Farms that milk 20 to 50 cows seldom have room or work enough for a full-size milking robot. They need a milking robot arm that works from one side of a single stall. It reaches under the cow between her front and hind legs, cleans the teats, finds them and attaches four teat cups. The cow shifts, kicks and treads, so the arm must give way and carry on. An attached cup must stay with the cow and not with the arm.

The delivery includes that side of the stall, fixed to a concrete floor. The farm's own people service the machine with hand tools. Manure, ammonia and wash water reach everything near the cow. The aisle side is fenced off during milking.

The cups are given: a shell of 44 mm, a head of 62 mm and a height of 220 mm. So are the hoses, with bores of 12 mm for milk and 7 mm for pulsation. A dry cabinet supplies 48 V, 24 V, data and air at 6 bar. Milking vacuum is 42 kPa.

The maker is an ordinary builder of farm machinery. It has machining, sheet-metal, welding and assembly shops, and suppliers for castings, mouldings, printed parts, coatings and catalogue drives.

| Need | Target or limit |
|---|---|
| Volume | 20 a year |
| Payload at the cups | 2 kg |
| Movement along the stall | at least 800 mm, at 500 mm/s |
| Udder's middle, from the stall side's outer face | 450 to 600 mm |
| Teat ends above the floor | 350 to 600 mm |
| Free movement of an attached cup | at least 150 mm |
| Gives way along the stall | below 500 N |
| Starts to give way under a tread on the cups | below 250 N |
| Parked | no part of the arm inside the stall |
| Length, height, depth into the aisle | 2,500, 2,300, 800 mm |
| Mass with the stall side | 130 kg |
| Washing | withstands splashing |
| Emergency stop | at each end; frees the cow |

**Design reasoning**

**What the cow asks for**

Two kilograms is a small payload. The hard cases are a push along the stall and a hoof on the cups, which sit far from any support. I let the arm yield at a set force, then size the structure for that force. In what follows, y runs into the stall from the side's outer face.

**Two slides and one swing**

A jointed arm standing in the aisle would need several strong joints to follow the cow. I hang the arm on slides instead: a carriage travels 940 mm along the stall, and a second one rises 450 mm on it. Only the inward movement is a swing.

The shoulder sits 144 mm outside the beam, and the elbow is 639 mm from it. A straight arm fails here: at full lift and full reach its middle line passes 7 mm from the lower beam's edge, with no room for a section 76 mm deep. So the arm is an L that goes down outside and then in under the beam.

The forearm must stay level. A motor at the elbow would have to hold about 46 N m (forearm 7.5 kg at 150 mm, carrier and payload 8.5 kg at 416 mm) and would sit among the legs. Two parallelograms in series do it with a gas spring, a corner lever and a 12 mm rod.

**Slides that tolerate dirt**

Recirculating ball guides want clean, oiled tracks. I use sealed grooved rollers on 10 mm hardened shafts, clamped in the slots of 40 mm aluminium profiles. Spring pins carry the rollers' loads along a slot, so friction at the slot nuts need not.

Both slides have toothed belts, 25 mm wide, with 20-tooth pulleys (pitch radius 15.9 mm) and 1.27 N m servos.

- **Travel:** a 5 to 1 gear gives 1.27 × 5 / 0.0159 = 400 N before losses, rated at 380 N. For some 50 kg that is over 7 m/s². The amplifier is held to 400 N and the brake slips at about 430 N, so the arm yields to a leg.
- **Lift:** about 40 kg needs 390 N. A 16 to 1 gear is rated at 800 N and 310 mm/s. The limit is 870 N, which ten belt teeth bear.

A 430 N push at the cups, 947 mm from the shoulder at full reach, loads the shoulder's two 6003 bearings with 430 × 947 / 154 = 2.6 kN. Their static rating is about 3.2 kN. Weight and linkage forces come on top, so the margin is small and needs a test.

**An arm that resists twisting**

The cups sit 411 mm to one side of the arm, so 200 N on them twists it with 82 N m. An open channel of 2 mm sheet would see about 270 MPa of shear and yield. The arm is therefore a closed box of 2 mm stainless 304, 80 mm wide and flared to 124 mm at the elbow, folded and TIG-welded. Air tubes and leads run inside. The window for drawing them round the knee interrupts one wall, and that spot needs a strain test.

**Shoulder drive and balance**

The forearm, carrier and payload weigh about 16 kg and act at the elbow: 16 × 9.81 × 0.408 = 64 N m at full reach. A strain wave gear gives 52 N m at a 117 mm crank. With the forearm under the cow, the levers turn that into 52 × 230 / 101 = 118 N m. I rate the joint at 100 N m over its swing.

Two tension springs take most of the standing load. In the same position they give about 37 of the 53 N m. Gas springs in the crank and strut yield in either direction at about 110 N m where the linkage is weakest.

**Giving way to a hoof**

The levelling gas spring holds 800 N on a lever of at most 149 mm, or 119 N m. After some 38 N m for the forearm's and carrier's weight, the cups yield at (119 − 38) / 0.416 = 195 N on their middle line and 220 N on the front near cup, and at lower loads elsewhere in the swing. A stop ends its stroke at 40 mm. By my estimate the linkage reaches dead centre at 53 mm at full reach, and the forearm would then stay folded.

**Wrist**

Two 400 N screw actuators on 70 mm levers give 27 N m at 15 degrees of tilt.

- **Pitch:** carrier and payload need 8.5 × 9.81 × 0.088 = 7 N m.
- **Roll:** the payload takes 2 × 9.81 × 0.446 = 9 N m, which leaves 18 N m for the carrier.

A fold puts an estimated 1,850 N on the roll actuator, which holds 2,500 N. That doesn't cover a hoof that presses on past the spring's stop: the lift yields only at 870 − 390 = 480 N, and 480 × 0.446 / 0.07 = 3,060 N is too much, more so with the lift braked. The roll axis needs a stronger brake or an overload release.

**Cups on cords**

Each cup hangs on a cord that an air cylinder draws home. A cylinder pulling directly would need 210 mm of stroke and a body 262 mm long, which runs through the wrist hub. With the cord in two falls, 100 mm of movement gives 200 mm at the cup and the body is 162 mm long. The pull is 104 / 2 = 52 N. A V saddle turns the returning cup to its place, and a loose cone steadies it.

**Brushes that park beside the forearm**

Two 66 mm brushes turn in opposite directions through equal gears, 70 mm apart. An 18 to 35 reduction gives about 565 rpm and 0.39 N m for the two together. The unit weighs some 2 kg at 150 mm, so its 10 N m swivel drive has ample torque for the 3 N m it needs. Two rods under the parked brushes carry a tread past the swivel's gear.

**Making twenty a year**

Moulds and dies don't pay at this number. Profiles are sawn and drilled in jigs. Plates are laser-cut, and the mill is kept for bearing seats and a few other features. Sheet is folded from one blank per piece. Intricate shapes, such as the cup head with its saddles and the windowed brush frame, are printed in PA12. The linkage's rods and axles are stainless, and most of the aluminium is anodised.

The stall side is 80 mm square tube with a 3 mm wall, about 48 kg. A 5 mm wall would bring it to about 80 kg and the whole past 140 kg. Thin walls hold little thread, so bushes are welded in for the frame's screws. The posts are set in the concrete but modelled only down to the floor, so their depth and footing must still be worked out.

**Leads, tubes and hoses**

Both cable chains bend at 75 mm. That is 9.4 diameters for an 8 mm servo lead and 7.5 for the 10 mm air tube. Milk hoses run under the carrier and loop up to nipples on its far end.

**Assembly and service**

1. Weld the stall side and bolt on the rail frame.
2. Run the travel carriage on from the end and lower the lift carriage onto its tracks.
3. Hang the arm and build the forearm round the elbow.
4. Connect the drive and springs, and add the brushes.
5. Slide on the carrier, built on the bench, add the cups, then lay tubes and leads.

Belts are tightened by loosening two screws, pulling out shims and tightening the screws again. Hand tools do that; whether a farm can change the pressed bearings with a puller has to be tried.

**Check against the brief**

| Target | Verdict |
|---|---|
| 20 a year | met; no made piece needs its own mould or die |
| Payload 2 kg | to be tested; the roll axis keeps 18 N m for the carrier's own weight |
| Along the stall | met: 940 mm, 800 mm of it for work, 500 mm/s of the 3,000 / 5 × 100 / 60 = 1,000 mm/s that the gear allows |
| Udder and teats | missed for cleaning: the brushes end about 540 mm deep, so their arm must grow by at least 600 − 540 = 60 mm, plus half the teats' spacing for the far pair, which adds as much to the parked depth of 690 mm and needs longer, thicker rods under the parked brushes; met for the cups, whose mouths reach 300 to 700 mm high at 450 mm depth and 315 to 765 mm at 600 mm |
| Free cup movement | met: 200 mm |
| Yields along the stall | to be tested; about 430 N by calculation, though a brake's rating is a minimum and its maker must cap it at 1.3 × 500 / 430 = 1.5 N m; but not against an end buffer, so the controller keeps work to the middle 800 mm and leaves (940 − 800) / 2 = 70 mm to give way at each end |
| Yields under a tread | to be tested; about 220 N at a cup's centre by calculation; friction, tolerance and heat may raise the spring's 800 N to (250 × 0.368 + 38) / 0.149 = 872 N at most, which its maker must confirm |
| Parked | met: cups stop 45 mm outside |
| Length, height, depth | met for length and height: 2,244 and about 2,040 mm; the depth is 690 mm as drawn and must be checked with the longer brush arm, which makes it at least 690 + 60 = 750 mm and leaves 50 mm for half the teats' spacing; parking the arm nearer the stall can win back at most the cups' 45 mm |
| Mass | estimated at 113 to 120 kg, without the parts still lacking and the posts' ends in the floor (7 kg a metre); to be weighed |
| Washing | missed: the terminals and breaker on the lift carriage are not sealed and need a cover, with a sealed way in for each lead and the leads laid anew round it |
| Emergency stop | missed in part: there is a button at each end and the cord cylinders are vented, but the brakes hold the arm under the cow |

For the cow to get free, a held button on the lift carriage must release the shoulder's brake alone, so that one person can pull the arm out. At the lowest lift the arm would meet the floor on its way, so a hand crank must first raise the lift by at least 95 − 50 = 45 mm; the pull, and the floor clearance as the elbow drops, need a test. Still to be worked out are a supply for that brake, since a stop cuts the 24 V, and a crank that can turn the lift against its own brake. The model that follows lacks the longer brush arm, the terminals' cover, the brake's button, the hand crank, the gate's switch, its reset button, the roll axis's stronger brake or overload release and the posts' footing, and all eight hold up its release.

Two more trade-offs remain. The elbow drops 95 mm as it swings past the vertical, while the hoses hang only about 50 mm above the floor at the lowest lift. So the controller raises the lift as the elbow drops. The belts, crank and levers run open and rely on the fence, so a switch for its gate and a reset button for the fence's outside must come with the machine. Wired into the stop buttons' circuit at the cabinet, the switch takes the torque off the drives when the gate opens. Only the reset button gives it back, so closing the gate behind someone starts nothing.

design.py (build123d, millimetres) builds the pieces and their assembly, and ends with product, the parts list, where each made piece names the folder of its shop programs. Its other words: bodies: what moves as one, the first standing still; joins: how the copies of a body hold; joints: a tree, each at 0 in the pose drawn; stops: copies that meet at the end of a range; loops: pins that close a linkage; couples: gears, screws, belts and cables; springs: their two ends; cables: drawn only; order: each copy with the way it comes from, and how far; show: about six seconds of the product at work; stands: false if it is held, hung or bolted down; mounted: what a wall, door or bench holds; yearly: how many are made in a year; spec: the ratings, loads, sizes and flows of such a product; drives: what moves each axis; tools: tool points with their payload. Part 1 of 6:

FILE: design.py
"""Compact rail-mounted milking robot: two carriages, an L-shaped arm levelled by two parallelograms, a wrist, four teat cups and two brushes."""

import math
from contextlib import contextmanager

from build123d import *


# x runs along the stall from the arm's middle plane, y into the stall from the face of its beams, z up from the floor.
# Points of the arm's linkage are (y, z).
X, Y, Z = Vector(1, 0, 0), Vector(0, 1, 0), Vector(0, 0, 1)


def polar(length, angle):
    return Vector(length * math.cos(math.radians(angle)), length * math.sin(math.radians(angle)))


def heading(vector):
    return math.degrees(math.atan2(vector.Y, vector.X))


# ---- standard sizes
PITCH = {3: 0.5, 4: 0.7, 5: 0.8, 6: 1, 8: 1.25, 10: 1.5, 16: 1.5}
CLEAR = {3: 3.4, 4: 4.5, 5: 5.5, 6: 6.6, 8: 9}
HEADS = {"Cap": "ISO4762", "Button": "ISO7380", "Countersunk": "ISO10642", "Set": "ISO4026"}
CAP_HEAD = {3: 5.5, 4: 7, 5: 8.5, 6: 10, 8: 13}
KEY = {3: 2.5, 4: 3, 5: 4, 6: 5, 8: 6}
NUT = {4: (7, 3.2), 5: (8, 4.7), 8: (13, 6.8), 10: (16, 8.4)}  # across flats, height
THIN_NUT, WASHER_M8 = 4, (16, 8.4, 1.6)  # ISO 4035 M8, ISO 7089 M8
BEARINGS = {"6003": (17, 35, 10), "6901": (12, 24, 6), "6900": (10, 22, 6)}  # bore, outside, width
LEAD_IN, TIGHT, SNUG = 0.4, 0.015, 0.01  # at the mouth of every seat; bearing seats are N7, pressed journals m5
BUSH_OVER = 0.08  # a polymer bush's free bore, which closes to E10 in its H7 seat
WASHER_T, END_PLAY = 0.8, 0.5  # ISO 7089 M4; beside sawn and welded pieces that turn
PILOT = 2.3  # for tapping screws 2.9
BIG, SMALL = 40, 20  # slotted profiles: slot 8 and slot 5
GROOVE = {8: [(4, 0), (4, 4.5), (10, 4.5), (10, 7.2), (5, 12.2)], 5: [(2.5, 0), (2.5, 1.8), (5.5, 1.8), (5.5, 3.1), (2.3, 6.3)]}  # half width, depth
LIP = {slot: shape[1][1] for slot, shape in GROOVE.items()}
LOCATOR_D, LOCATOR_L, LOCATOR_ASIDE = 5, 12, 9  # spring pins in the lips of slot 8 take every load that runs along a slot
PAD_D, PAD_T = 24, 2  # ISO 7093 M8: spreads a head's load over both lips and the webs beside them
SLOT_NUT = {8: (6, 20, 13.5, 6.4), 5: (4, 11.5, 8, 3.7)}  # thread, length, width, thickness
BALL_D, BALL_W, EYE_D, EYE_W, EYE_SHANK, EYE_THREAD = 15.9, 12, 22, 9, 36, 16  # rod ends M8, ISO 12240-4
EYE_STUD, EYE_OUT = 42, 27  # male rod end: length, and what stands out of its rod

# ---- stall side
STALL, STALL_WALL, STALL_CORNER = 80, 3, 6
STALL_X = (-950, 894)  # between the posts
FRAME_Z = (1052, 1532)
WELD_BUSH = 10  # gives the thin beams a full thread

# ---- travel axis
RAIL_X = (-530, 1070)
RAIL_Y = -BIG / 2
RAIL_LENGTH, FRAME_HEIGHT = RAIL_X[1] - RAIL_X[0], FRAME_Z[1] - FRAME_Z[0]
RUNG_X = [-416 + 338 * k for k in range(5)]
ANGLE_X = (-310, 740)
ANGLE_T, ANGLE_W, ANGLE_FOOT, ANGLE_LEG, ANGLE_EDGE = 3, 20, 20, 28, 12  # holes from the heel, metal beyond them
BEARER_T, BEARER_W, BEARER_SCREWS = 5, 50, (-12.5, 12.5)  # under the upper rail, which hands them the whole weight
TRACK_D, TRACK_OUT = 10, 4
WHEEL_R, WHEEL_FLANGE, WHEEL_W = 17, 20.5, 16
WHEEL_OUT = TRACK_OUT + TRACK_D / 2 + WHEEL_R  # from the profile's face to the roller's axis
BUFFER_D, BUFFER_H, BUFFER_OUT, DOG_OUT = 20, 15, 25, 28
STOP_FOOT, STOP_POST, STOP_SCREWS, DOG = 12, 14, (25, 47), (20, 30, 34)  # stop blocks, and the lift's dog that meets them
SWITCH_FOOT, SWITCH_H, SWITCH_EYE, SWITCH_GAP = 4, 16, 17, 3
TRAVEL, LIFT, SWING, WRIST_TILT = (-320, 620), (0, 450), (-70, 8), 15  # the forearm stops 180 short of the head post, room for a leg
BELT_W, BELT_PITCH, PULLEY_TEETH, PULLEY_R, BELT_BACK = 25, 5, 20, 15.3, 17  # AT5
PULLEY_LOW, PULLEY_HIGH, PULLEY_HUB = -14.5, 22.5, 26  # its ends from the middle of the belt
BELT_TEETH = {"Travel": 621, "Lift": 327}
TRAVEL_BELT, LIFT_BELT = ((teeth - PULLEY_TEETH) * BELT_PITCH / 2 for teeth in BELT_TEETH.values())  # between the pulleys
TRAVEL_BELT_Z = 1153
BASE_T, CHEEK_T, CHEEK_W, CHEEK_REACH, CHEEK_SCREW = 8, 10, 36, 31.5, 10
CHEEK_AT = (PULLEY_LOW - 0.5 - CHEEK_T / 2, PULLEY_HIGH + 0.5 + CHEEK_T / 2)
BASE_SCREWS = (-7, 15)
# Both belts are tightened at their idlers, to about 500 N: two screws from the profile's far side draw the fork down as shims are pulled out.
SHIM_T, SHIMS, SHIM_HOOK = 1, 4, 7  # with one half shim: one tooth of length and the stretch, in steps of 140 N on the travel belt and 270 N on the lift belt
SHIM_PACK = (SHIMS + 0.5) * SHIM_T
PULLEY_OUT = SHIM_PACK + BASE_T + CHEEK_REACH
SERVO, PLANETARY, GEAR_PILOT, GEAR_CIRCLE, GEAR_SHAFT, GEAR_LENGTH, MOTOR_PLATE = 60, 70, 52, 62, 16, 80, 74  # planetary gear size 70
MOUNT_T, MOUNT_R, MOUNT_SCREWS = 6, 9, (31, 64)
MOUNT_REACH = RAIL_LENGTH - PULLEY_OUT - TRAVEL_BELT
JUNCTION_BOX, JUNCTION_EAR, EARTH_STUD = (160, 140, 104), 92, (60, 14)
JUNCTION_PORTS = [(y, z) for y in (-48, -16, 16, 48) for z in (22, 52, 82)]  # a gland for each lead, above the sockets
STOP_BOX, STOP_BOX_EAR, STOP_BOX_Z, AIR_VALVE_Z, AIR_VALVE_H, AIR_VALVE_OUT = (70, 70, 54), 45, 1390, 1470, 56, 24
CLAMP_L, CLAMP_W, CLAMP_T = 120, 44, 4  # holds twelve teeth of each end of its belt: 1040 N
CLAMP_SCREWS = [(a, b) for a in (-44, 44) for b in (-17.5, 17.5)]

# ---- lift axis
UPRIGHT_X, UPRIGHT_Y, UPRIGHT_Z = 80, -84, (790, 1600)  # top
UPRIGHT_BACK, UPRIGHT_IN = UPRIGHT_Y + BIG / 2, UPRIGHT_X - BIG / 2
BAR_T, BAR_W, BAR_ROLLER, BAR_SCREW = 10, 44, 136, 11
BRIDGE_T, BELT_BLOCK_T = 12, 15
LIFT_BELT_X, LIFT_MOTOR_SCREWS, LIFT_MOTOR_PINS = -24, (-56, -80, -104), -68
LIFT_IDLER_Z = UPRIGHT_Z[0] + BIG + PULLEY_OUT
LIFT_MOTOR_Z = LIFT_IDLER_Z + LIFT_BELT
PULLEY_SEAT = {"Travel": MOUNT_SCREWS[0], "Lift": UPRIGHT_IN + LIFT_BELT_X}  # from the gear's face to the middle of the belt
CARRIAGE_X, CARRIAGE_Y, CARRIAGE_Z = (-200, 180), -129, (820, 1032)  # ends and centres of its two profiles
CARRIAGE_BACK, PLATE_T = CARRIAGE_Y + BIG / 2, 6
PLATE_Y = CARRIAGE_Y - BIG / 2 - PLATE_T  # front face of the carriage plate
PLATE_SCREWS = [(x, z) for x in (-82, 82) for z in CARRIAGE_Z] + [(x, CARRIAGE_Z[0]) for x in (129, 170)]  # the last two flank the gear plate
HOLDER_T, HOLDER_REACH, HOLDER_SCREW = 8, 43, 11
HOLDER_PINS = [(way * 14, way * LOCATOR_ASIDE) for way in (-1, 1)]
LIFT_ROLLER_X = UPRIGHT_X + BIG / 2 + WHEEL_OUT
LIFT_CLAMP_L, LIFT_CLAMPS, LIFT_CLAMP_SCREW = 60, (40, -40), 24  # a short clamp of twelve teeth for each end of the belt
LIFT_CLAMP_SCREWS = [(a, b) for a in (-13, 13) for _, b in CLAMP_SCREWS[:2]]
LIFT_CLAMP_HOLES = [(aside, middle + along) for middle in LIFT_CLAMPS for along, aside in LIFT_CLAMP_SCREWS]  # from the belt, and the upper profile
CHAIN_X, CHAIN_Y, CHAIN_W, CHAIN_H, CHAIN_LINK, CHAIN_LINKS = 184, -94, 48, 26, 33, 20
CHAIN_R = 75  # of both chains: the stock radius that the servo leads and the air tube bear in constant flexing
BEND_LINKS = round(math.pi * CHAIN_R / CHAIN_LINK)
CHAIN_FOOT, CHAIN_CHEEK, CHAIN_EAR, SHELF_Y = 168, 3, 35, CHAIN_Y + 2 * CHAIN_R
# The travel chain rolls in a trough on the upper beam
TROUGH_X, TROUGH_W, TROUGH_H, TROUGH_T = (-380, 890), 85, 25, 1.5
TOW_X, TOW_Y, TOW_W, TOW_LINKS = 50, TROUGH_W / 2, 72, (6, 11)  # moving end, width, links in the upper and the lower run
TOW_BEND = TOW_X - CHAIN_LINK * TOW_LINKS[0]
TOW_FIXED, TOW_Z = TOW_BEND + CHAIN_LINK * TOW_LINKS[1], FRAME_Z[1] + TROUGH_T + CHAIN_CHEEK + CHAIN_H / 2
TOW_TOP, TOW_SCREWS, TOW_ANCHOR_SCREW = TOW_Z + 2 * CHAIN_R, (-20, 20), 30
SHELF_T, SHELF_R, SHELF_Z = 4, 5, TOW_TOP - CHAIN_H / 2
SHELF_LEG = SHELF_Z - (FRAME_Z[1] + WHEEL_OUT + BAR_W / 2)  # its foot stands on the upper roller bar, which keeps it from turning
SHELF_SCREW = SHELF_LEG - 10
CHAIN_TOP = CARRIAGE_Z[1] + CHAIN_LINK * (CHAIN_LINKS + 1)

# ---- what the lift carriage bears
VALVE_X, VALVE_Z, VALVE_BASE, VALVE_PITCH, VALVES, BLANKS = (-190, -100), (812, 1050), 25, 12.5, 9, 3
VALVE_FIRST = 844
VALVE_SCREWS = [(-110, 822), (-110, 1003)]
SILENCER_X, SILENCER_Z = (-178, -148), 828
IO_X, IO_RAIL_Z, IO_SCREWS = 156, (896, 1052), (906, 1044)
IO_W, IO_DEPTH, IO_SLICE, IO_COUNT, COUPLER_H, BREAKER_H, END_BRACKET = 100, 73, 12, 6, 24, 36, (56, 8, 36)
Y_LENGTH, Y_SPREAD, Y_REDUCER = 44, 9, 18
GUSSET_X, GUSSET_T, GUSSET_R, GUSSET_FLANGE, GUSSET_HOLE = 61, 4, 5, 41, 31
GUSSET_SCREWS, GUSSET_HEEL, GUSSET_TOE = (892, 952, 1032), (76, -42), 140  # the gusset's points are outward from the plate, and up from the outrigger's middle
GUSSET_WINDOWS = [(30, 58, 24), (76, 40, 25)]
RIB_FOOT, RIB_L, RIB_SLOPE, RIB_W = Vector(134, 26), 156, 45, 20  # the folded edge that stiffens its long side
OUTRIGGER_Y, PIVOT_PLATE, PIVOT_PLATE_CORNER = (-167, -355), 44, 12
OUTRIGGER_SCREWS = [(y, SMALL / 2) for y in (-180, -215, -245, -273)] + [(y, -SMALL / 2) for y in (-180, -215)]
FORK_T, FORK_IN, FORK_SCREWS = 3, 40, (-11, 11)

# ---- arm and its linkages
SHOULDER = Vector(-144, 764)
UPPER_LENGTH, UPPER_ANGLE, LOWER_ANGLE = 389, 255, -13
CORNER = SHOULDER + polar(UPPER_LENGTH, UPPER_ANGLE)
ELBOW = Vector(192, 220)
ARM_W, ARM_T, ARM_R = 80, 2, 2
UPPER_FACES, LOWER_FACES = (15, -61), (30, -42)  # inner and outer face from each leg's line
UPPER_OPEN, LOWER_END = (40, 66), (-15, -30)  # where the inner and the outer strip begin and end
FLARE_FROM, FLARE_ANGLE, FLARE_OUT = -100, 20, 22
ARM_PORT, ARM_PORT_D = (40, -14), 26  # along and aside the upper leg: tubes and leads enter through both sides, near the axis
AXLE_D, AXLE_HALF, PIN_D = 20, 72, 16
HANGER_T, HANGER_R = 15, 24
JOURNAL_END = AXLE_HALF + BEARINGS["6003"][2]
HANGER_X = JOURNAL_END - HANGER_T / 2
ENCODER_SCREWS = [(-15, 22), (27, 14)]
LEVEL_X, LEVEL_UP, LEVEL_DOWN = -55, Vector(-116, 94), Vector(-116, -94)  # arms of the corner lever
LEVEL_BRACKET_X, LEVEL_BRACKET_T, LEVEL_BRACKET_H = LEVEL_X + BALL_W / 2, 15, 40
LEVEL_STROKE = 40  # of the levelling gas spring: its stop sleeve ends the fold well short of the corner lever's dead centre
CORNER_T, CORNER_RIB, HUB_D, HUB_SEAT = 3, 14, 34, 30
WEB_L, WEB_TAB, WEB_TABS = 64, 9, (-20, 20)
GEAR, CRANK_PIN, DRIVE_PIN, DRIVE_X = Vector(-299, 808), Vector(-372, 716), Vector(-268, 444), 83
CRANK_L, CRANK_ANGLE = (CRANK_PIN - GEAR).length, heading(CRANK_PIN - GEAR)
CRANK_HUB, CRANK_HEEL, CRANK_EYE, CRANK_HOLES = 26, (102, -11, 13), 12, [(57, -1, 17), (80, -6, 14)]  # along and aside the crank
CRANK_LOOP, LOOP_SLOT, LOOP_BAR = (Vector(117, -14), Vector(138, -17)), 12, 4.5  # the slotted loop that runs on beyond the strut's pin
CRANK_T, DRIVE_LEVER_T, GEAR_FACE, GEAR_DEPTH, GEAR_PLATE_T, GEAR_D = 8, 10, 112, 30, 15, 86
GEAR_DRUM, GEAR_FLANGE, GEAR_NOTCHES = 70, 6, (112.5, 157.5, 202.5)
GEAR_BOLTS, OUTPUT_BOLTS, SERVO_PILOT, SERVO_CIRCLE, SERVO_LENGTH, BRAKE_LENGTH = 77, 40, 50, 70, 97, 34
SERVO_HOOD, SERVO_PLUGS, SERVO_PLUG_H = (76, 7), ((-6, 34), (6, 60)), 28  # the plugs stand aside of the middle, so far from the back
GEAR_PLATE_Z, GEAR_PLATE_SCREWS = (802, 880), (850, 868)
GEAR_PLATE_HEEL = CARRIAGE_Z[0]  # a countersunk screw under the lower profile holds the foot's lower end
RELIEF_R, RELIEF_ANGLE, RELIEF_STOP, RELIEF_X, PIVOT_FLANGE = 92, 66, 28, 122.5, 2.5  # the short gas spring that backs the crank
RELIEF_SLEEVE = 7  # takes the screw's squeeze, so that the eye of 6 turns on it
CRANK_STOPS, CRANK_STOP_D, CRANK_BUFFER = [polar(60, angle) for angle in (15, -8.5)], 16, (22, 18)  # met within a degree or so of each end of the arm's swing
GENERATOR_SCREW, GENERATOR_HUB = 247.5, 13  # heading of the wave generator's set screw, and of the hole that reaches it
LEVER, LEVER_ANGLE, LEVER_X = Vector(-335, 922), 268, 35
LEVER_W, LEVER_H, LEVER_WALL, LEVER_ENDS, LEVER_YOKE, LEVER_TIE, TIE_D = 15, 30, 1.5, (-14, 195), 150, 180, 22
LEVER_CORNER, TIE_WALL, PIN_FLANGE = 2.5, 2, 3
LEVER_HOLES = [(26, 19), (51, 18), (75, 16), (98, 14), (120, 12)]
LUG_PIN, LUG_T, BALANCE_PIN, BALANCE_X = Vector(-368, 757), 8, Vector(-194, 559), 54
SPRING_TOP, SPRING_FOOT = Vector(-195, 1085), LEVER + polar(LEVER_YOKE, LEVER_ANGLE)
YOKE_T, YOKE_REACH, YOKE_SPREAD, YOKE_HUB, YOKE_SLEEVE = 3, 18, 19, 14, 10
LEVER_SLEEVE_L = 2 * LEVER_X + 1  # stands proud of both tubes and takes the bolt's squeeze
SPRING_D, SPRING_WIRE, SPRING_COILS, SPRING_FREE = 32, 4, 41, 215
SPRING_FITTED = (SPRING_FOOT - SPRING_TOP).length - 2 * YOKE_REACH

# ---- forearm
FORE_IN, FORE_T, FORE_Z, FORE_FAR = 89, 3, (106, 250), (505, 545)  # far edge at the bottom and at the top
FORE_RAIL_X = FORE_IN - SMALL / 2
FORE_NOSE = [(62, FORE_Z[0] + SMALL), (62, 140), (178, 250)]
TOP_RAIL_Y, LOW_RAIL_Y = (226, 545), (FORE_NOSE[0][0], 500)
TOP_RAIL_Z, LOW_RAIL_Z = FORE_Z[1] - SMALL / 2, FORE_Z[0] + SMALL / 2
TOP_CROSS_Y, LOW_CROSS_Y = (246, 500), (270,)
TOP_SCREWS, LOW_SCREWS = (314, 430), (156, 382, 490)
BLOCK_SCREWS = [(150, 185), (214, 241)]
ROD_BLOCK_T, ROD_BOLTS = FORE_IN - SMALL + LEVEL_X - BALL_W / 2, [(94, LOW_RAIL_Z), (96, 134), (104, 152)]  # the levelling rod's block is bolted through side, rail and elbow block
NOSE_WAY = (Vector(FORE_NOSE[2]) - Vector(FORE_NOSE[1])).normalized()
STRIP_T, STRIP_ENDS, STRIP_SCREWS = 4, (3, 157), (112, 142)  # along the sloping nose
FLOOR_T, FLOOR_Y, FLOOR_SCREWS, DRAIN_D, DRAIN_PITCH = 1.5, (66, 480), (200, 440), 7, 13
WRIST, WRIST_LEVER, WRIST_X = Vector(520, 205), 70, 35
PIVOT_SCREWS = [(503, 186), (503, 220)]
SUPPORT_T, SUPPORT_HALF = 20, FORE_IN - SMALL - 1 - END_PLAY
ACTUATOR_L, ACTUATOR_EYE, ACTUATOR_X, ACTUATOR_RAM, ANCHOR_D = 215, 10, -18, 14, 12
RAM_WASHER = (12, 4.3, 1)  # ISO 7093 M4
ANCHOR = Vector(WRIST.X - ACTUATOR_L, WRIST.Y - WRIST_LEVER)
CAMERA_Y, CAMERA_W, CAMERA_SCREWS, CAMERA_FOOT = 403, 20, (18, 32), 4
CAMERA_WEDGE = [(-20, 0, 1), (2, 0), (9, 33, 4), (7, 56, 2), (-1, 56, 2), (-20, 20, 3)]  # from the rail's middle and top; its slanted face looks up at the teats
CAMERA_PORT, CAMERA_PLUG_L = Vector(-20, 0, 10), 11
BLOWER_Y, BLOWER_SCREW, BLOWER_H, BLOWER_GRIP, BLOWER_NOZZLE = 358, 21, 40, 35, Vector(-17, 0, 35)  # valve and nozzle that blow across the camera's lenses
DECK_HALF, DECK_Y, DECK_T, DECK_NOTCH = 66, (274, 470), 2, (-22, 306)  # covers the pitch actuator and the board's box
STAND_OFF, STAND_OFFS = (8, 80, 12), [(-56, 330), (22, 322), (-56, 460), (56, 460)]  # across flats, length, thread
DECK_Z = FORE_Z[0] + STAND_OFF[1]
CONTROLLER, CONTROLLER_X, CONTROLLER_Y = (40, 36, 62), (4, 45), 297  # steel cases of the wrist actuators' controllers
CONTROLLER_SCREWS, CONTROLLER_GLAND = (-14, 14), (12, 8)
CROSS_WALL_T, CROSS_WALL_H, CROSS_WALL_SCREW = 1.5, 42, 56
BOX, BOX_Y, BOX_Z, BOX_WALL, BOX_SCREW, BOX_FLOOR = (50, 120, 44), 388, 128, 2.5, 56, 7  # 34 above the board, for the tallest plug and its wires
BOX_PORTS, BOX_PORT_D, BOX_PORT_Z, SOCKET_OUT = [18 * k for k in range(-2, 3)], 12, 33, 13  # M12 sockets: every lead plugs in with the lid shut
GASKET_T, GASKET_GAP, LID_EAR = 3, 2, 3.5  # foam, squeezed by a third
BOARD_PLUGS = [(0, -24), (-11.5, -6.5), (2.5, 8), (2.5, 15), (2.5, 22)]  # arm lead, brush motor, pitch actuator, swivel drive, roll actuator
BOARD, BOARD_HOLES = (42, 62, 1.6), [(x, y) for x in (-17, 17) for y in (-27, 27)]

# ---- brushes; points of their housing are (x, z) from the inner brush
BRUSH, BRUSH_D, BRUSH_L, BRUSH_CORE, TUFT_ROWS, TUFTS = Vector(-189, 148), 66, 128, 34, 11, 14
MODULE, WHEEL_TEETH, PINION_TEETH, BACKLASH, GEAR_W, GEAR_HUB = 2, 35, 18, 0.2, 8, 7
BRUSH_FLANGE, BRUSH_PIN = 4, 4
BRUSH_AXES = [Vector(0, 0), Vector(-MODULE * WHEEL_TEETH, 0)]
BRUSH_MOTOR, MOTOR_L, MOTOR_PILOT, MOTOR_CIRCLE = Vector(MODULE * (WHEEL_TEETH + PINION_TEETH) / 2, 0), 104, 22, 28
HOUSING_Y, HOUSING_WALL, HOUSING_BOSS, HOUSING_R, GUARD_L = 184, 3, 7.5, 42, 136
HOUSING_W = 2 * HOUSING_BOSS + GEAR_W + GEAR_HUB + 1
HOUSING_RIDGE, HOUSING_END, HOUSING_RIB = 7, (83, 20), -58  # its top slopes from the ridge to the motor's end; a rib stands between two windows there, and another further out
REST_Y, REST_T, REST_Z, GUARD_D, GUARD_IN = 178, 12, 84, 8, 8  # far face and underside of the bar that holds both rods
REST_WASHER = (15, 5.3, 1.2)  # ISO 7093 M5
HOUSING_BACK = HOUSING_Y + HOUSING_W
HOUSING_SCREWS = [(73, 17), (64.5, -30), (42, -33)]
SIDE_WINDOW = [(245, 168), (310, 168), (310, 215), (245, 215)]
# The brush unit is parked beside the forearm, on a short boxed arm. That hangs by a link from the side window, and swings up and over to the teats.
SWIVEL, BRUSH_SWING = Vector(265, 196), (-168, 0)
SWIVEL_D, SWIVEL_L, SWIVEL_NOSE, SWIVEL_MOTOR, SWIVEL_FLANGE, SWIVEL_CIRCLE = 54, 52, 18, 76, (60, 8), 70
SWIVEL_OUTPUT, OUTPUT_CIRCLE, SWIVEL_BORE, SWIVEL_GAP = 30, 22, 9, 4
SWIVEL_PLATE_T, SWIVEL_PLATE_SCREWS = 4, ([(269, TOP_RAIL_Z), (291, TOP_RAIL_Z)], [(238, LOW_RAIL_Z), (251, LOW_RAIL_Z)])
LINK_T, LINK_R, LINK_W, LINK_TAB, LINK_SLOPE, LINK_OUT, LINK_L = 4, 5, 34, 22, 30, 12, 72
LINK_EAR, LINK_EAR_R, CLIP_T, CLIP_EYE = Vector(14, 36), 6, 2, Vector(8, 0, 4)  # down and along from the swivel; holds the motor's lead
BRUSH_ARM_BOX, BRUSH_ARM_L, BRUSH_ARM_HOLE = (25, 50, 2, 3), 84, (58, 24)  # width, height, wall, corner; the hole's place and size
LINK_X = -FORE_IN - FORE_T - SWIVEL_GAP
BRUSH_ARM_AT = Vector(LINK_X - LINK_OUT - LINK_T - BRUSH_ARM_BOX[0] / 2 - BRUSH.X, BRUSH_ARM_BOX[1] / 2 - HOUSING_R)

# ---- cup carrier
CARRIER_Y, CARRIER_X, CARRIER_Z, CARRIER_IN, WALL_T = 608, (-290, 75), (112, 230), 63, 1.5
KEEL_X, KEEL = (-270, 0), 30
NOSE_X, NOSE_Z, NOSE_IN, NOSE_ANGLE = -360, 160, 12, 40
NOSE_SCREWS = [(-346, 222)]
PANE, PANE_AT, PANE_T = (166, 56), (-194, 172), 3
PANE_SCREWS = [(x, z) for x in (-77, 0, 77) for z in (-22, 22)]
HUB_X, HUB_Z, HUB_SCREWS, HUB_TOP = (5, 75), 180, [(14, 190), (14, 220), (66, 205)], 22
BULKHEAD_X, BULKHEAD_T, BULKHEAD_Z, BULKHEAD_SCREW = -170, 15, 176, 205
CYLINDER_Y, CYLINDER_Z, STROKE = 11, (193, 217), 100  # for the rear and the front cups
RESERVE = 10  # stroke that is left when the cup is home, so that the air and not the end cap holds it
CYLINDER_D, CYLINDER_CAP, CYLINDER_L = 20, 12, STROKE + RESERVE + 52
CYLINDER_PORTS, ELBOW_AXIS, ELBOW_REACH = (-CYLINDER_CAP / 2, CYLINDER_CAP / 2 - CYLINDER_L), 5, 11  # both face the nearer wall
FALLS, TIE_LUG = 2, 8  # each cord runs from a lug on the holder round the piston's block, and under a sheave up to its cup
SHEAVE_D, SHEAVE_W, SHEAVE_Z, SHEAVE_PIN, SHEAVE_PIN_L, BLOCK_FROM, BLOCK_EYE = 12, 4, (211, 216), 3, 40, 26, 19.5
CORD = FALLS * STROKE
CUPS = [(-460, 33), (-363, 48)]  # rear and front pair: x, half their distance
CUP_Z, CUP_H, SHELL_D, SHELL_H, LINER_D, NIPPLE_Z = 100, 220, 44, 176, 62, (16, 43)
SEAT_Z, SEAT_Y, SEAT_REACH, SEAT_D, SEAT_TIP, SEAT_DEPTH = 246, 15, 35, 12, 6, 14
SEAT_PLAY = 0.6  # the saddle bears the cord's pull, so the cone steadies the cup and never wedges
SEAT_X = [x + way * math.sqrt(SEAT_REACH**2 - (half - SEAT_Y) ** 2) for (x, half), way in zip(CUPS, (1, -1))]
SADDLE, SADDLE_R = 8, 9  # a ridge under each collar slides down the rim of a V saddle, and turns the cup to its place from 60 degrees
COLLAR_Z, COLLAR_WALL, COLLAR_SLIT, COLLAR_EAR, COLLAR_SCREW = (-3, 10), 2.5, 1.2, 3, (27, 5)  # each collar is slit beside its arm, and a screw draws it tight on the shell
# The flat head stands between the cups. On each side a strut runs down from it and back up to the nose in a V, and a stay braces it.
HEAD_HALF, HEAD_X, HEAD_TOP, HEAD_CAP_T = CARRIER_IN / 2 + WALL_T - NOSE_IN, (-420, -385), 270, 4
HEAD_SCREWS = [(sum(HEAD_X) / 2 + x, y) for x in (-7, 7) for y in (-14, 14)]
STRUT_T, STRUT_W, STRUT_TOP, STRUT_KNEE, STRUT_FEET, STRUT_WEB = 2, 16, Vector(-414, 231), Vector(-409, 138), [Vector(-348, 167), Vector(-318, 167)], 42
STAY_W, STAY_ENDS = 15, [Vector(-400, 240), Vector(-348, 184)]
NIPPLE_TILT = 30  # downward, so that a rear hose falls clear of the front cup on a radius of 54 when its cup is drawn out
STEM_X, COVER_SCREWS, LID_SLOT, LID_SLOT_X = -335, (-341, -354), (40, 56, 6), -56
LID_SEAM, TAB_X, TAB_L, TAB_W = 0.5, -274, 36, 12
LID_HOLES = [(x, y) for x in (-112, -92) for y in (-10, 10)]
HOSE_X, HOSE_Y, HOSE_Z, MILK_D, PULSE_D = (50, 75), (-33, -11, 11, 33), (29, 11), 18, 10
NIPPLES = {"Milk": (13, 11, 47), "Pulse": (8, 6, 42)}  # outside, bore, length


# ================================================================ modelling aids
BASE = (Align.CENTER, Align.CENTER, Align.MIN)
CUT = Mode.SUBTRACT
hole_table = []  # the machined holes of the piece that is being built


def rod(start, way, d, length, mode=Mode.ADD):
    with Locations(Plane(start, z_dir=way)):
        Cylinder(d / 2, length, align=BASE, mode=mode)


def block(xs, ys, zs, mode=Mode.ADD):
    with Locations(tuple((low + high) / 2 for low, high in (xs, ys, zs))):
        Box(*(abs(high - low) for low, high in (xs, ys, zs)), mode=mode)


def hole(start, way, d, depth, kind="drill"):
    """A through hole or a flat-bottomed seat. kind: drill, tap, ream, socket (reamed blind), bore, or sink (countersunk for a screw of size d)."""
    hole_table.append({"kind": kind, "at": Vector(start), "way": Vector(way), "d": d, "depth": depth, "blind": False})
    rod(start, way, CLEAR[d] if kind == "sink" else d, depth, CUT)
    if kind == "sink":
        with Locations(Plane(start, z_dir=way)):
            Cone(1.12 * d, CLEAR[d] / 2, 1.12 * d - CLEAR[d] / 2, align=BASE, mode=CUT)
    elif kind in ("ream", "socket", "bore"):
        with Locations(Plane(start, z_dir=way)):
            Cone(d / 2 + LEAD_IN, d / 2 - LEAD_IN, 2 * LEAD_IN, align=BASE, mode=CUT)
            if kind == "socket":
                with Locations((0, 0, depth)):
                    Cone(d / 2, 0, 0.3 * d, align=BASE, mode=CUT)


def tapped(start, way, size, depth):
    """A blind thread, with the drilled hole that runs on beyond it."""
    hole_table.append({"kind": "tap", "at": Vector(start), "way": Vector(way), "d": size, "depth": depth, "blind": True})
    rod(start, way, size, depth, CUT)
    rod(start, way, size - PITCH[size], depth + 2 * PITCH[size], CUT)


def milled_slot(start, end, width, depth):
    """Down through a plate, between the centres of its two round ends."""
    hole_table.append({"kind": "slot", "at": (start + end) / 2, "way": -Z, "d": width, "depth": depth, "blind": False, "ends": (start, end)})
    extrude(Plane.XY.offset(start.Z) * hull((*xy(start), width / 2), (*xy(end), width / 2)), depth, dir=-Z, mode=CUT)


def pin_hole(start, way, depth=LIP[8]):
    """For a spring pin, with the drill's point beyond it."""
    hole(start, way, LOCATOR_D, depth - 0.3 * LOCATOR_D)
    rod(start, way, LOCATOR_D, depth + 0.5, CUT)
    with Locations(Plane(Vector(start) + Vector(way) * (depth + 0.5), z_dir=way)):
        Cone(LOCATOR_D / 2, 0, 0.3 * LOCATOR_D, align=BASE, mode=CUT)


def draw_screw_holes(z):
    """Through a profile from its -X face, with the heads let down to the floor of the slot."""
    for along in BASE_SCREWS:
        hole((-BIG / 2, 0, z + along), X, CAP_HEAD[6] + 1, LIP[8])
        hole((-BIG / 2, 0, z + along), X, CLEAR[6], BIG)


def polygon(*corners):
    """A face through corners (x, y) or (x, y, radius)."""
    ends = []
    for before, corner, after in zip(corners[-1:] + corners[:-1], corners, corners[1:] + corners[:1]):
        here, radius = Vector(corner[:2]), corner[2] if len(corner) > 2 else 0
        back, on = (Vector(before[:2]) - here).normalized(), (Vector(after[:2]) - here).normalized()
        half = math.radians(back.get_angle(on)) / 2
        reach = radius / math.tan(half)
        crown = here + (back + on).normalized() * (radius / math.sin(half) - radius) if radius else None
        ends.append((here + back * reach, crown, here + on * reach))
    return closed(ends)


def hull(*circles):
    """A face like a belt round circles (x, y, radius), counter-clockwise; a negative radius is a hollow."""
    normals = []
    for a, b in zip(circles, circles[1:] + circles[:1]):
        step = Vector(b[:2]) - Vector(a[:2])
        normals.append(heading(step) - math.degrees(math.acos((a[2] - b[2]) / step.length)))
    ends = []
    for (x, y, radius), arrive, leave in zip(circles, normals[-1:] + normals[:-1], normals):
        turn = (leave - arrive) % 360 - (360 if radius < 0 else 0)
        first, crown, last = (Vector(x, y) + polar(radius, arrive + turn * part) for part in (0, 0.5, 1))
        ends.append((first, crown if radius else None, last))
    return closed(ends)


def closed(ends):
    edges = []
    for (first, crown, last), following in zip(ends, ends[1:] + ends[:1]):
        if crown is not None:
            edges.append(Edge.make_three_point_arc(first, crown, last))
        if (following[0] - last).length > 1e-6:
            edges.append(Edge.make_line(last, following[0]))
    face = Face(Wire(edges))
    return face if face.normal_at().Z > 0 else -face


def xy(point):
    return point.X, point.Y


def holes(points, d):
    with Locations(*points):
        Circle(d / 2, mode=CUT)


def square(circle, start=45):
    return [xy(polar(circle / 2, start + 90 * k)) for k in range(4)]


def turn(*corners, mode=Mode.ADD):
    """Revolves a half section (radius, z) about Z."""
    revolve(Plane.XZ * polygon(*corners), Axis.Z, mode=mode)


def steps(*lengths, edge=0.5):
    """A shaft along Z from steps (diameter, from, to), with a lead-in at each end."""
    corners = [corner for d, low, high in lengths for corner in ((d / 2, low), (d / 2, high))]
    (r0, z0), (r1, z1) = corners[0], corners[-1]
    turn((0, z0), (r0 - edge, z0), (r0, z0 + edge), *corners[1:-1], (r1, z1 - edge), (r1 - edge, z1), (0, z1))


def centre_hole(z, way, across=3):
    turn((0, z), (across / 2, z), (0, z + way * across * math.sqrt(3) / 2), mode=CUT)


def k_factor(t, radius):
    return 0.38 if radius <= t else 0.43


def allowance(angle, t, radius):
    return math.radians(abs(angle)) * (radius + k_factor(t, radius) * t)


def bend_line(t, radius):
    """Where a square flange is bent in the flat, so that its outer face stands at 0."""
    return radius + t - allowance(90, t, radius) / 2


def unfolded(height, t, radius):
    """Where a height on that flange lies in the flat."""
    return 2 * bend_line(t, radius) - height


def joggle(offset, angle, t, radius):
    """Two opposed bends that step a sheet aside: their allowance, the flat between them, and the length that they span."""
    middle, slope = radius + t / 2, math.radians(angle)
    between = (offset - 2 * middle * (1 - math.cos(slope))) / math.sin(slope)
    return allowance(angle, t, radius), between, 2 * middle * math.sin(slope) + between * math.cos(slope)


def folded(blank, t, radius, bends):
    """Folds a flat blank. Each bend is (from, to, angle); what lies left of its line moves, up if the angle is positive."""
    lines = [(Vector(a), Vector(b), Z.cross(Vector(b) - Vector(a)).normalized(), angle, allowance(angle, t, radius)) for a, b, angle in bends]
    zones = [polygon(*(xy(p + left * (s * w / 2)) for p, s in ((a, -1), (b, -1), (b, 1), (a, 1)))) for a, b, left, _, w in lines]
    panels = list(blank.cut(*zones).faces())
    places, solids = [Location() for _ in panels], []
    for a, b, left, angle, width in lines:
        parent, child = (min(range(len(panels)), key=lambda k: panels[k].distance_to((a + b) / 2 + left * (s * (width / 2 + 0.5)))) for s in (-1, 1))
        a, b = a - left * (width / 2), b - left * (width / 2)
        centre, along = a + Z * (t + radius if angle > 0 else -radius), (b - a).normalized() * math.copysign(1, angle)
        edge = Face(Wire.make_polygon([a, b, b + Z * t, a + Z * t]))
        solids.append(Solid.revolve(edge, abs(angle), Axis(centre, along)).moved(places[parent]))
        places[child] = places[parent] * Location(centre) * Location((0, 0, 0), along, abs(angle)) * Location(-centre - left * width)
    solids += [Solid.extrude(panel, Z * t).moved(place) for panel, place in zip(panels, places)]
    return solids[0].fuse(*solids[1:], tol=1e-4).clean()


def sheet(flat):
    with BuildPart() as part:
        add(folded(*flat))
    return part.part


def slotted(width, height):
    """Section of a slotted profile: 40 x 40 with slot 8, or 20 x 20 and 40 x 20 with slot 5."""
    slot, cell = (8, BIG) if height == BIG else (5, SMALL)
    groove = [(cell / 2 - depth, half) for half, depth in GROOVE[slot]]
    groove = polygon(*groove, *((x, -y) for x, y in reversed(groove)))
    cells = [(cell * (k + 0.5) - width / 2, 0) for k in range(width // cell)]
    with BuildSketch() as section:
        RectangleRounded(width, height, cell / 12)
        for x, _ in cells:
            for angle in (0, 90, 180, 270):
                if x * polar(1, angle).X > -1:
                    add(groove.moved(Location((x, 0, 0), (0, 0, angle))), mode=CUT)
        holes(cells, 6.8 if slot == 8 else 4.2)
        if slot == 8:
            with GridLocations(30, 30, 2, 2):
                RectangleRounded(5, 5, 1.5, mode=CUT)
        if len(cells) == 2:
            RectangleRounded(6, height - 5, 1.5, mode=CUT)
    return section.sketch


def box_tube(width, height, wall, corner):
    with BuildSketch() as section:
        RectangleRounded(width, height, corner)
        RectangleRounded(width - 2 * wall, height - 2 * wall, corner - wall, mode=CUT)
    return section.sketch


def tap_ends(length, size, depth, cores=(0,)):
    for x in cores:
        tapped((x, 0, 0), Z, size, depth)
        tapped((x, 0, length), -Z, size, depth)


# ================================================================ stall side and rail frame
def make_stall_post():
    with BuildPart() as post:
        extrude(box_tube(STALL, STALL, STALL_WALL, STALL_CORNER), FRAME_Z[1])
    return post.part


def stall_beam(up, spread):
    with BuildPart() as beam:
        extrude(box_tube(STALL, STALL, STALL_WALL, STALL_CORNER), STALL_X[1] - STALL_X[0])
        for x in (middle + aside for middle in ANGLE_X for aside in spread):
            hole((STALL / 2, -up * ANGLE_LEG, x - STALL_X[0]), -X, WELD_BUSH + 0.2, STALL_WALL)
        for y in TOW_SCREWS if up < 0 else []:
            hole((STALL / 2 - TOW_Y - y, -STALL / 2, TOW_FIXED + TOW_ANCHOR_SCREW - STALL_X[0]), Y, 4, STALL_WALL, "tap")
    return beam.part


def make_lower_beam():
    return stall_beam(1, [0])


def make_upper_beam():
    return stall_beam(-1, BEARER_SCREWS)


def flat_chain_trough():
    t, half, length = TROUGH_T, TROUGH_W / 2, TROUGH_X[1] - TROUGH_X[0]
    line, edge = half - bend_line(t, t), half - unfolded(TROUGH_H, t, t)
    with BuildSketch() as blank:
        add(polygon((0, -edge, 5), (length, -edge, 5), (length, edge, 5), (0, edge, 5)))
        holes([(TOW_FIXED + TOW_ANCHOR_SCREW - TROUGH_X[0], y) for y in TOW_SCREWS], CLEAR[4])
    return blank.sketch, t, t, [((0, line), (length, line), 90), ((length, -line), (0, -line), 90)]


def make_chain_trough():
    return sheet(flat_chain_trough())


def make_rail():
    with BuildPart() as rail:
        extrude(slotted(BIG, BIG), RAIL_LENGTH)
        tap_ends(RAIL_LENGTH, 8, 20)
        for z in (x - RAIL_X[0] + core for x in RUNG_X for core in (-SMALL / 2, SMALL / 2)):
            hole((-BIG / 2, 0, z), X, 9.5, LIP[8])  # lets the screw's head down to the floor of the slot
            hole((-BIG / 2, 0, z), X, CLEAR[5], BIG)
    return rail.part


def make_end_profile():
    with BuildPart() as end:
        extrude(slotted(BIG, BIG), FRAME_HEIGHT)
        tapped((0, 0, 0), Z, 8, 11)
        for z in (BIG / 2, FRAME_HEIGHT - BIG / 2):
            hole((-BIG / 2, 0, z), X, CLEAR[8], BIG)
        draw_screw_holes(TRAVEL_BELT_Z - FRAME_Z[0])
    return end.part


def make_rung():
    with BuildPart() as rung:
        extrude(slotted(BIG, SMALL), FRAME_HEIGHT - 2 * BIG)
        tap_ends(FRAME_HEIGHT - 2 * BIG, 5, 15, (-SMALL / 2, SMALL / 2))
    return rung.part


def flat_angle(t=ANGLE_T, width=ANGLE_W, spread=(0,), foot_hole=CLEAR[6], leg_hole=CLEAR[6]):
    half = width / 2
    foot, leg = ANGLE_FOOT + ANGLE_EDGE, unfolded(ANGLE_LEG + ANGLE_EDGE, t, t)
    with BuildSketch() as blank:
        add(polygon((leg, -half, 2), (foot, -half, 2), (foot, half, 2), (leg, half, 2)))
        if foot_hole:
            holes([(ANGLE_FOOT, y) for y in spread], foot_hole)
        if leg_hole:
            holes([(unfolded(ANGLE_LEG, t, t), y) for y in spread], leg_hole)
    return blank.sketch, t, t, [((bend_line(t, t), -half), (bend_line(t, t), half), 90)]


def make_angle():
    return sheet(flat_angle())


def flat_frame_bearer():
    return flat_angle(BEARER_T, BEARER_W, BEARER_SCREWS, foot_hole=None)


def make_frame_bearer():
    with BuildPart() as bearer:
        add(folded(*flat_frame_bearer()))
        for y in BEARER_SCREWS:
            hole((ANGLE_FOOT, y, 0), Z, CLEAR[6], BEARER_T)
    return bearer.part


def make_stop_block():
    end, top = STOP_SCREWS[1] + 11, BUFFER_OUT + BUFFER_D / 2
    with BuildPart() as stop:
        extrude(polygon((0, 0), (end, 0), (end, STOP_FOOT, 2), (STOP_POST, STOP_FOOT, 4), (STOP_POST, top, 2), (0, top, 2)), BUFFER_D)
        hole((0, BUFFER_OUT, BUFFER_D / 2), X, 6, STOP_POST, "tap")
        for x in STOP_SCREWS:
            hole((x, STOP_FOOT, BUFFER_D / 2), -Y, CLEAR[6], STOP_FOOT)
    return stop.part


def make_lift_dog():
    with BuildPart() as dog:
        Box(*DOG, align=BASE)
        hole((0, 0, DOG[2]), -Z, CLEAR[6], DOG[2])
    return dog.part


def flat_end_stop():
    return flat_angle(foot_hole=CLEAR[8], leg_hole=None)


def make_end_stop():
    return sheet(flat_end_stop())


BASE_ENDS = (CHEEK_AT[0] - CHEEK_T + 2, CHEEK_AT[1] + CHEEK_T - 2)


def make_pulley_base():
    low, high = BASE_ENDS
    with BuildPart() as base:
        with BuildSketch():
            with Locations(((low + high) / 2, 0)):
                RectangleRounded(high - low, CHEEK_W, 1.5)
        extrude(amount=BASE_T)
        for x in BASE_SCREWS:
            hole((x, 0, 0), Z, 6, BASE_T, "tap")
        for x in CHEEK_AT:
            for y in (-CHEEK_SCREW, CHEEK_SCREW):
                hole((x, y, 0), Z, 4, BASE_T, "sink")
    return base.part

def make_pulley_cheek():
    _, seat, width = BEARINGS["6900"]
    with BuildPart() as cheek:
        extrude(hull((-CHEEK_REACH, -CHEEK_W / 2, 0), (0, 0, CHEEK_W / 2), (-CHEEK_REACH, CHEEK_W / 2, 0)), CHEEK_T)
        hole((0, 0, CHEEK_T), -Z, seat - 4, CHEEK_T)
        hole((0, 0, CHEEK_T), -Z, seat - TIGHT, width, "bore")
        for y in (-CHEEK_SCREW, CHEEK_SCREW):
            tapped((-CHEEK_REACH, y, CHEEK_T / 2), X, 4, 14)
    return cheek.part


def make_idler_shaft():
    with BuildPart() as shaft:
        steps((BEARINGS["6900"][0] + SNUG, CHEEK_AT[0] - CHEEK_T / 2, CHEEK_AT[1] + CHEEK_T / 2))
        centre_hole(CHEEK_AT[1] + CHEEK_T / 2, -1)
    return shaft.part


def flat_travel_mount():
    t, radius, half, neck = MOUNT_T, MOUNT_R, MOTOR_PLATE / 2, BIG / 2
    foot = unfolded(MOUNT_SCREWS[1] + 14, t, radius)
    with BuildSketch() as blank:
        add(polygon((foot, -neck, 4), (-24, -half, 10), (MOUNT_REACH + half, -half, 8), (MOUNT_REACH + half, half, 8), (-24, half, 10), (foot, neck, 4)))
        holes([(MOUNT_REACH, 0)], GEAR_PILOT + 0.3)
        holes([(unfolded(down, t, radius), 0) for down in MOUNT_SCREWS], CLEAR[6])
    return blank.sketch, t, radius, [((bend_line(t, radius), -half), (bend_line(t, radius), half), -90)]


def make_travel_mount():
    with BuildPart() as mount:
        add(folded(*flat_travel_mount()))
        for x, y in square(GEAR_CIRCLE):
            hole((MOUNT_REACH + x, y, MOUNT_T), -Z, CLEAR[5], MOUNT_T)
    return mount.part


def make_belt_shim(t=SHIM_T):
    """Hooks round the screws: once they are loosened, it is pushed along and pulled out to the side."""
    (low, high), half = BASE_ENDS, CHEEK_W / 2
    with BuildPart() as shim:
        with BuildSketch():
            add(polygon((low, -half, 3), (high, -half, 3), (high, half, 3), (low, half, 3)))
            with Locations(*((x - SHIM_HOOK, -half) for x in BASE_SCREWS)):
                SlotCenterToCenter(CHEEK_W, 7, rotation=90, mode=CUT)
            with Locations(*((x - SHIM_HOOK / 2, 0) for x in BASE_SCREWS)):
                SlotCenterToCenter(SHIM_HOOK, 7, mode=CUT)
        extrude(amount=t)
    return shim.part


def make_half_shim():
    return make_belt_shim(SHIM_T / 2)


# ================================================================ travel carriage and lift guide
def make_upright():
    with BuildPart() as upright:
        extrude(slotted(BIG, BIG), UPRIGHT_Z[1] - UPRIGHT_Z[0])
        hole((-BIG / 2, 0, BIG / 2), X, CLEAR[8], BIG)
        for aside in (-LOCATOR_ASIDE, LOCATOR_ASIDE):
            for z in (FRAME_Z[0] - WHEEL_OUT, FRAME_Z[1] + WHEEL_OUT):
                pin_hole((aside, BIG / 2, z - UPRIGHT_Z[0]), -Y)
            pin_hole((BIG / 2, aside, LIFT_MOTOR_Z + LIFT_MOTOR_PINS - UPRIGHT_Z[0]), -X)
    return upright.part


def make_upright_tie():
    with BuildPart() as tie:
        extrude(slotted(BIG, BIG), 2 * UPRIGHT_IN)
        tap_ends(2 * UPRIGHT_IN, 8, 16)
        draw_screw_holes(UPRIGHT_IN + LIFT_BELT_X)
    return tie.part


def make_roller_bar():
    with BuildPart() as bar:
        with BuildSketch():
            SlotCenterToCenter(2 * BAR_ROLLER, BAR_W)
        extrude(amount=BAR_T)
        for way in (-1, 1):
            hole((way * BAR_ROLLER, 0, BAR_T), -Z, 10.1, BAR_T)
            for y in (-BAR_SCREW, BAR_SCREW):
                hole((way * UPRIGHT_X, y, BAR_T), -Z, CLEAR[6], BAR_T)
            for aside in (-LOCATOR_ASIDE, LOCATOR_ASIDE):
                hole((way * UPRIGHT_X + aside, 0, BAR_T), -Z, LOCATOR_D, BAR_T)
    return bar.part


def make_belt_bridge():
    with BuildPart() as bridge:
        with BuildSketch():
            RectangleRounded(2 * UPRIGHT_X + BIG, CLAMP_W + 4, 2)
        extrude(amount=BRIDGE_T)
        for x in (-UPRIGHT_X, UPRIGHT_X):
            hole((x, 0, BRIDGE_T), -Z, CLEAR[6], BRIDGE_T)
        for x, y in CLAMP_SCREWS:
            hole((x, y, BRIDGE_T), -Z, CLEAR[4], BRIDGE_T)
    return bridge.part


def make_belt_block():
    with BuildPart() as spacer:
        with BuildSketch():
            RectangleRounded(CLAMP_L, CLAMP_W + 4, 2)
        extrude(amount=BELT_BLOCK_T)
        for x, y in CLAMP_SCREWS:
            hole((x, y, BELT_BLOCK_T), -Z, CLEAR[4], BELT_BLOCK_T)
    return spacer.part


def make_lift_motor_plate():
    half, foot, neck = MOTOR_PLATE / 2, LIFT_MOTOR_SCREWS[-1] - 12, BIG / 2
    with BuildPart() as plate:
        extrude(polygon((-neck, foot, 3), (neck, foot, 3), (neck, -half - 12, 6), (half, -half, 6), (half, half, 8), (-half, half, 8), (-half, -half, 6), (-neck, -half - 12, 6)), CHEEK_T)
        hole((0, 0, CHEEK_T), -Z, GEAR_PILOT, CHEEK_T, "bore")
        for x, y in square(GEAR_CIRCLE):
            hole((x, y, CHEEK_T), -Z, CLEAR[5], CHEEK_T)
        for y in LIFT_MOTOR_SCREWS:
            hole((0, y, CHEEK_T), -Z, CLEAR[6], CHEEK_T)
        for x in (-LOCATOR_ASIDE, LOCATOR_ASIDE):
            hole((x, LIFT_MOTOR_PINS, CHEEK_T), -Z, LOCATOR_D, CHEEK_T)
    return plate.part


def flat_chain_shelf():
    """Stands on the back of the head-side upright and reaches over the upper rail: one tongue tows the travel chain, the other anchors the lift chain."""
    t, half, line = SHELF_T, BIG / 2, bend_line(SHELF_T, SHELF_R)

    def flat(x, y, *radius):
        return unfolded(y - UPRIGHT_BACK, t, SHELF_R), x - UPRIGHT_X, *radius

    tow, lift, root, gap = (TOW_X - CHAIN_H, TOW_X + CHAIN_H), (CHAIN_X - CHAIN_EAR - 9, CHAIN_X + CHAIN_EAR + 9), -BIG, -6
    top = [(UPRIGHT_X + half, root, 6), (lift[1], root + 14, 6), (lift[1], SHELF_Y + CHAIN_H, 4), (lift[0], SHELF_Y + CHAIN_H, 4), (lift[0], gap, 6), (tow[1], gap, 6),
           (tow[1], TROUGH_W, 4), (tow[0], TROUGH_W, 4), (tow[0], root + 14, 6), (UPRIGHT_X - half, root, 6)]
    with BuildSketch() as blank:
        add(polygon((SHELF_LEG, -half, 3), (SHELF_LEG, half, 3), *(flat(*corner) for corner in top)))
        holes([(SHELF_SCREW, 0)], CLEAR[6])
        holes([flat(TOW_X, TOW_Y + y) for y in TOW_SCREWS] + [flat(CHAIN_X + x, SHELF_Y) for x in (-CHAIN_EAR, CHAIN_EAR)], CLEAR[4])
        with Locations(flat(CHAIN_X, SHELF_Y)):
            RectangleRounded(CHAIN_H - 6, CHAIN_W - 8, 3, mode=CUT)
    return blank.sketch, t, SHELF_R, [((line, -half), (line, half), -90)]


def make_chain_shelf():
    return sheet(flat_chain_shelf())


# ================================================================ lift carriage
def carriage_profile(hangers):
    """The hangers' screws pass through the lower one, and their driver through the upper one."""
    with BuildPart() as profile:
        extrude(slotted(BIG, BIG), CARRIAGE_X[1] - CARRIAGE_X[0])
        for way in (-1, 1):
            z = way * HANGER_X - CARRIAGE_X[0]
            hole((-BIG / 2, 0, z), X, CLEAR[8], BIG)
            for y in (-LOCATOR_ASIDE, LOCATOR_ASIDE) if hangers else []:
                pin_hole((-BIG / 2, y, z), X)
            for along, up in HOLDER_PINS:
                pin_hole((up, -BIG / 2, way * LIFT_ROLLER_X + along - CARRIAGE_X[0]), Y)
    return profile.part


def make_carriage_head():
    return carriage_profile(False)


def make_carriage_foot():
    return carriage_profile(True)


def make_roller_holder():
    half = BIG / 2
    with BuildPart() as holder:
        extrude(hull((2 - half, -14, 2), (half - 2, -14, 2), (0, HOLDER_REACH, half)), HOLDER_T)
        hole((0, HOLDER_REACH, HOLDER_T), -Z, 10.1, HOLDER_T)
        for x in (-HOLDER_SCREW, HOLDER_SCREW):
            hole((x, 0, HOLDER_T), -Z, CLEAR[6], HOLDER_T)
        for x, y in HOLDER_PINS:
            hole((x, y, HOLDER_T), -Z, LOCATOR_D, HOLDER_T)
    return holder.part


def make_lift_belt_plate():
    foot, half, top = LIFT_CLAMP_SCREW + 9, CLAMP_W / 2 + 2, LIFT_CLAMPS[0] + LIFT_CLAMP_L / 2
    edge = [(half, -top, 3), (half, -22, 6), (foot, -12, 4), (foot, 12, 4), (half, 22, 6), (half, top, 3)]
    with BuildPart() as plate:
        extrude(polygon(*edge, *((-x, -y, radius) for x, y, radius in edge)), HOLDER_T)
        for x in (-LIFT_CLAMP_SCREW, LIFT_CLAMP_SCREW):
            hole((x, 0, HOLDER_T), -Z, CLEAR[6], HOLDER_T)
        for x, y in LIFT_CLAMP_HOLES:
            hole((x, y, HOLDER_T), -Z, CLEAR[4], HOLDER_T)
    return plate.part


def make_carriage_plate():
    """Its origin lies in the middle plane, level with the lower profile."""
    z0 = CARRIAGE_Z[0]
    low, high, ear = -BIG / 2, CARRIAGE_Z[1] + BIG / 2 - z0, SPRING_TOP.Y + 22 - z0
    left, right, gear_x = VALVE_X[0], CARRIAGE_X[1], GEAR_FACE + GEAR_DEPTH + GEAR_PLATE_T / 2
    threads = [(6, way * (GUSSET_X + GUSSET_T - GUSSET_HOLE), z) for way in (-1, 1) for z in GUSSET_SCREWS]
    threads += [(6, 0, SPRING_TOP.Y + z) for z in FORK_SCREWS] + [(5, *point) for point in VALVE_SCREWS] + [(4, IO_X, z) for z in IO_SCREWS]
    with BuildPart() as plate:
        with BuildSketch():
            add(polygon((left, low, 4), (right, low, 4), (right, high, 4), (30, high, 6), (30, ear, 6), (-30, ear, 6), (-30, high, 6), (left, high, 4)))
            with Locations((0, 111)):
                RectangleRounded(44, 160, 12, mode=CUT)
            with Locations((-148, 100)):
                RectangleRounded(48, 130, 12, mode=CUT)
            holes([(x, z - z0) for x, z in PLATE_SCREWS], CLEAR[6])
            holes([(x, z - z0) for x in (gear_x, LEVEL_BRACKET_X + LEVEL_BRACKET_T / 2) for z in GEAR_PLATE_SCREWS], CLEAR[8])
            holes([(LIFT_BELT_X + x, CARRIAGE_Z[1] + z - z0) for x, z in LIFT_CLAMP_HOLES if x * z > 0], 9)  # for the driver of the belt clamps' screws
        extrude(amount=PLATE_T)
        for size, x, z in threads:
            hole((x, z - z0, PLATE_T), -Z, size, PLATE_T, "tap")
        hole((gear_x, GEAR_PLATE_HEEL - z0, 0), Z, 8, PLATE_T, "sink")
    return plate.part


def flat_gusset(angle):
    """Outward from the carriage plate, and up from the balance lever's pivot. Its foot and its long edge both fold inward."""
    t, radius, (heel, low) = GUSSET_T, GUSSET_R, GUSSET_HEEL
    flange, line, root = unfolded(GUSSET_FLANGE, t, radius), bend_line(t, radius), radius + 1.5 * t

    def on_rib(along, inward):
        return RIB_FOOT + polar(along, 180 - RIB_SLOPE) + polar(inward, 270 - RIB_SLOPE)

    start, end, edge = on_rib(0, root), on_rib(RIB_L, root), unfolded(RIB_W, t, radius)
    toe = start.Y - (GUSSET_TOE - start.X) * math.tan(math.radians(RIB_SLOPE))
    with BuildSketch() as blank:
        add(polygon((flange, low, 3), (heel, low, 4), (heel, 0, 4), (GUSSET_TOE, 0, 2), (GUSSET_TOE, toe, 2), (*xy(start), 1), (*xy(on_rib(0, edge)), 3), (*xy(on_rib(RIB_L, edge)), 3),
                    (*xy(end), 2), (flange, end.Y, 3)))
        for x, y, d in GUSSET_WINDOWS:
            holes([(x, y)], d)
        holes([(PLATE_Y - y, z) for y, z in OUTRIGGER_SCREWS], CLEAR[4])
        holes([(unfolded(GUSSET_HOLE, t, radius), z - LEVER.Y) for z in GUSSET_SCREWS], CLEAR[6])
    return blank.sketch, t, radius, [(xy(on_rib(RIB_L, line)), xy(on_rib(0, line)), angle), ((line, low), (line, end.Y), angle)]


def make_head_gusset():
    return sheet(flat_gusset(90))


def make_tail_gusset():
    return sheet(flat_gusset(-90))


def make_outrigger():
    with BuildPart() as outrigger:
        extrude(slotted(BIG, SMALL), OUTRIGGER_Y[0] - OUTRIGGER_Y[1])
        hole((0, -SMALL / 2, OUTRIGGER_Y[0] - LEVER.X), Y, 10, SMALL, "ream")
    return outrigger.part


def make_pivot_plate():
    half, flat = PIVOT_PLATE / 2, PIVOT_PLATE / 2 - PIVOT_PLATE_CORNER
    with BuildPart() as plate:
        with BuildSketch():
            add(polygon(*((*xy(Vector(half, y).rotate(Axis.Z, 90 * k)), 3) for k in range(4) for y in (-flat, flat))))
            holes([(0, 0)], 10.3)
            holes([(0, -SMALL / 2), (0, SMALL / 2)], CLEAR[4])
        extrude(amount=GUSSET_T)
    return plate.part


def make_level_bracket():
    """Stands on the carriage plate under the tail outrigger, and holds the upper end of the levelling gas spring."""
    pin, t, half = SHOULDER + LEVEL_UP, LEVEL_BRACKET_T, LEVEL_BRACKET_H / 2
    back = PLATE_Y - pin.X
    with BuildPart() as bracket:
        extrude(hull((0, 0, EYE_D / 2 + 1), (back, -half, 0), (back, half, 0)), t)
        hole((0, 0, t), -Z, 8, t, "tap")
        for z in GEAR_PLATE_SCREWS:
            tapped((back, z - pin.Y, t / 2), -X, 8, 17)
    return bracket.part


def flat_spring_fork():
    t, half, reach = FORK_T, FORK_IN / 2 + FORK_T, PLATE_Y - SPRING_TOP.X
    line, pin, tip = (half - along for along in (bend_line(t, t), unfolded(reach, t, t), unfolded(reach + 13, t, t)))
    with BuildSketch() as blank:
        leg = [(line + 14, -20, 10), (tip, -13, 8), (tip, 13, 8), (line + 14, 20, 10)]
        add(polygon(*leg, *((-x, -y, radius) for x, y, radius in leg)))
        holes([(-pin, 0), (pin, 0)], 8.2)
        holes([(0, y) for y in FORK_SCREWS], CLEAR[6])
    return blank.sketch, t, t, [((-line, -20), (-line, 20), 90), ((line, 20), (line, -20), 90)]


def make_spring_fork():
    return sheet(flat_spring_fork())
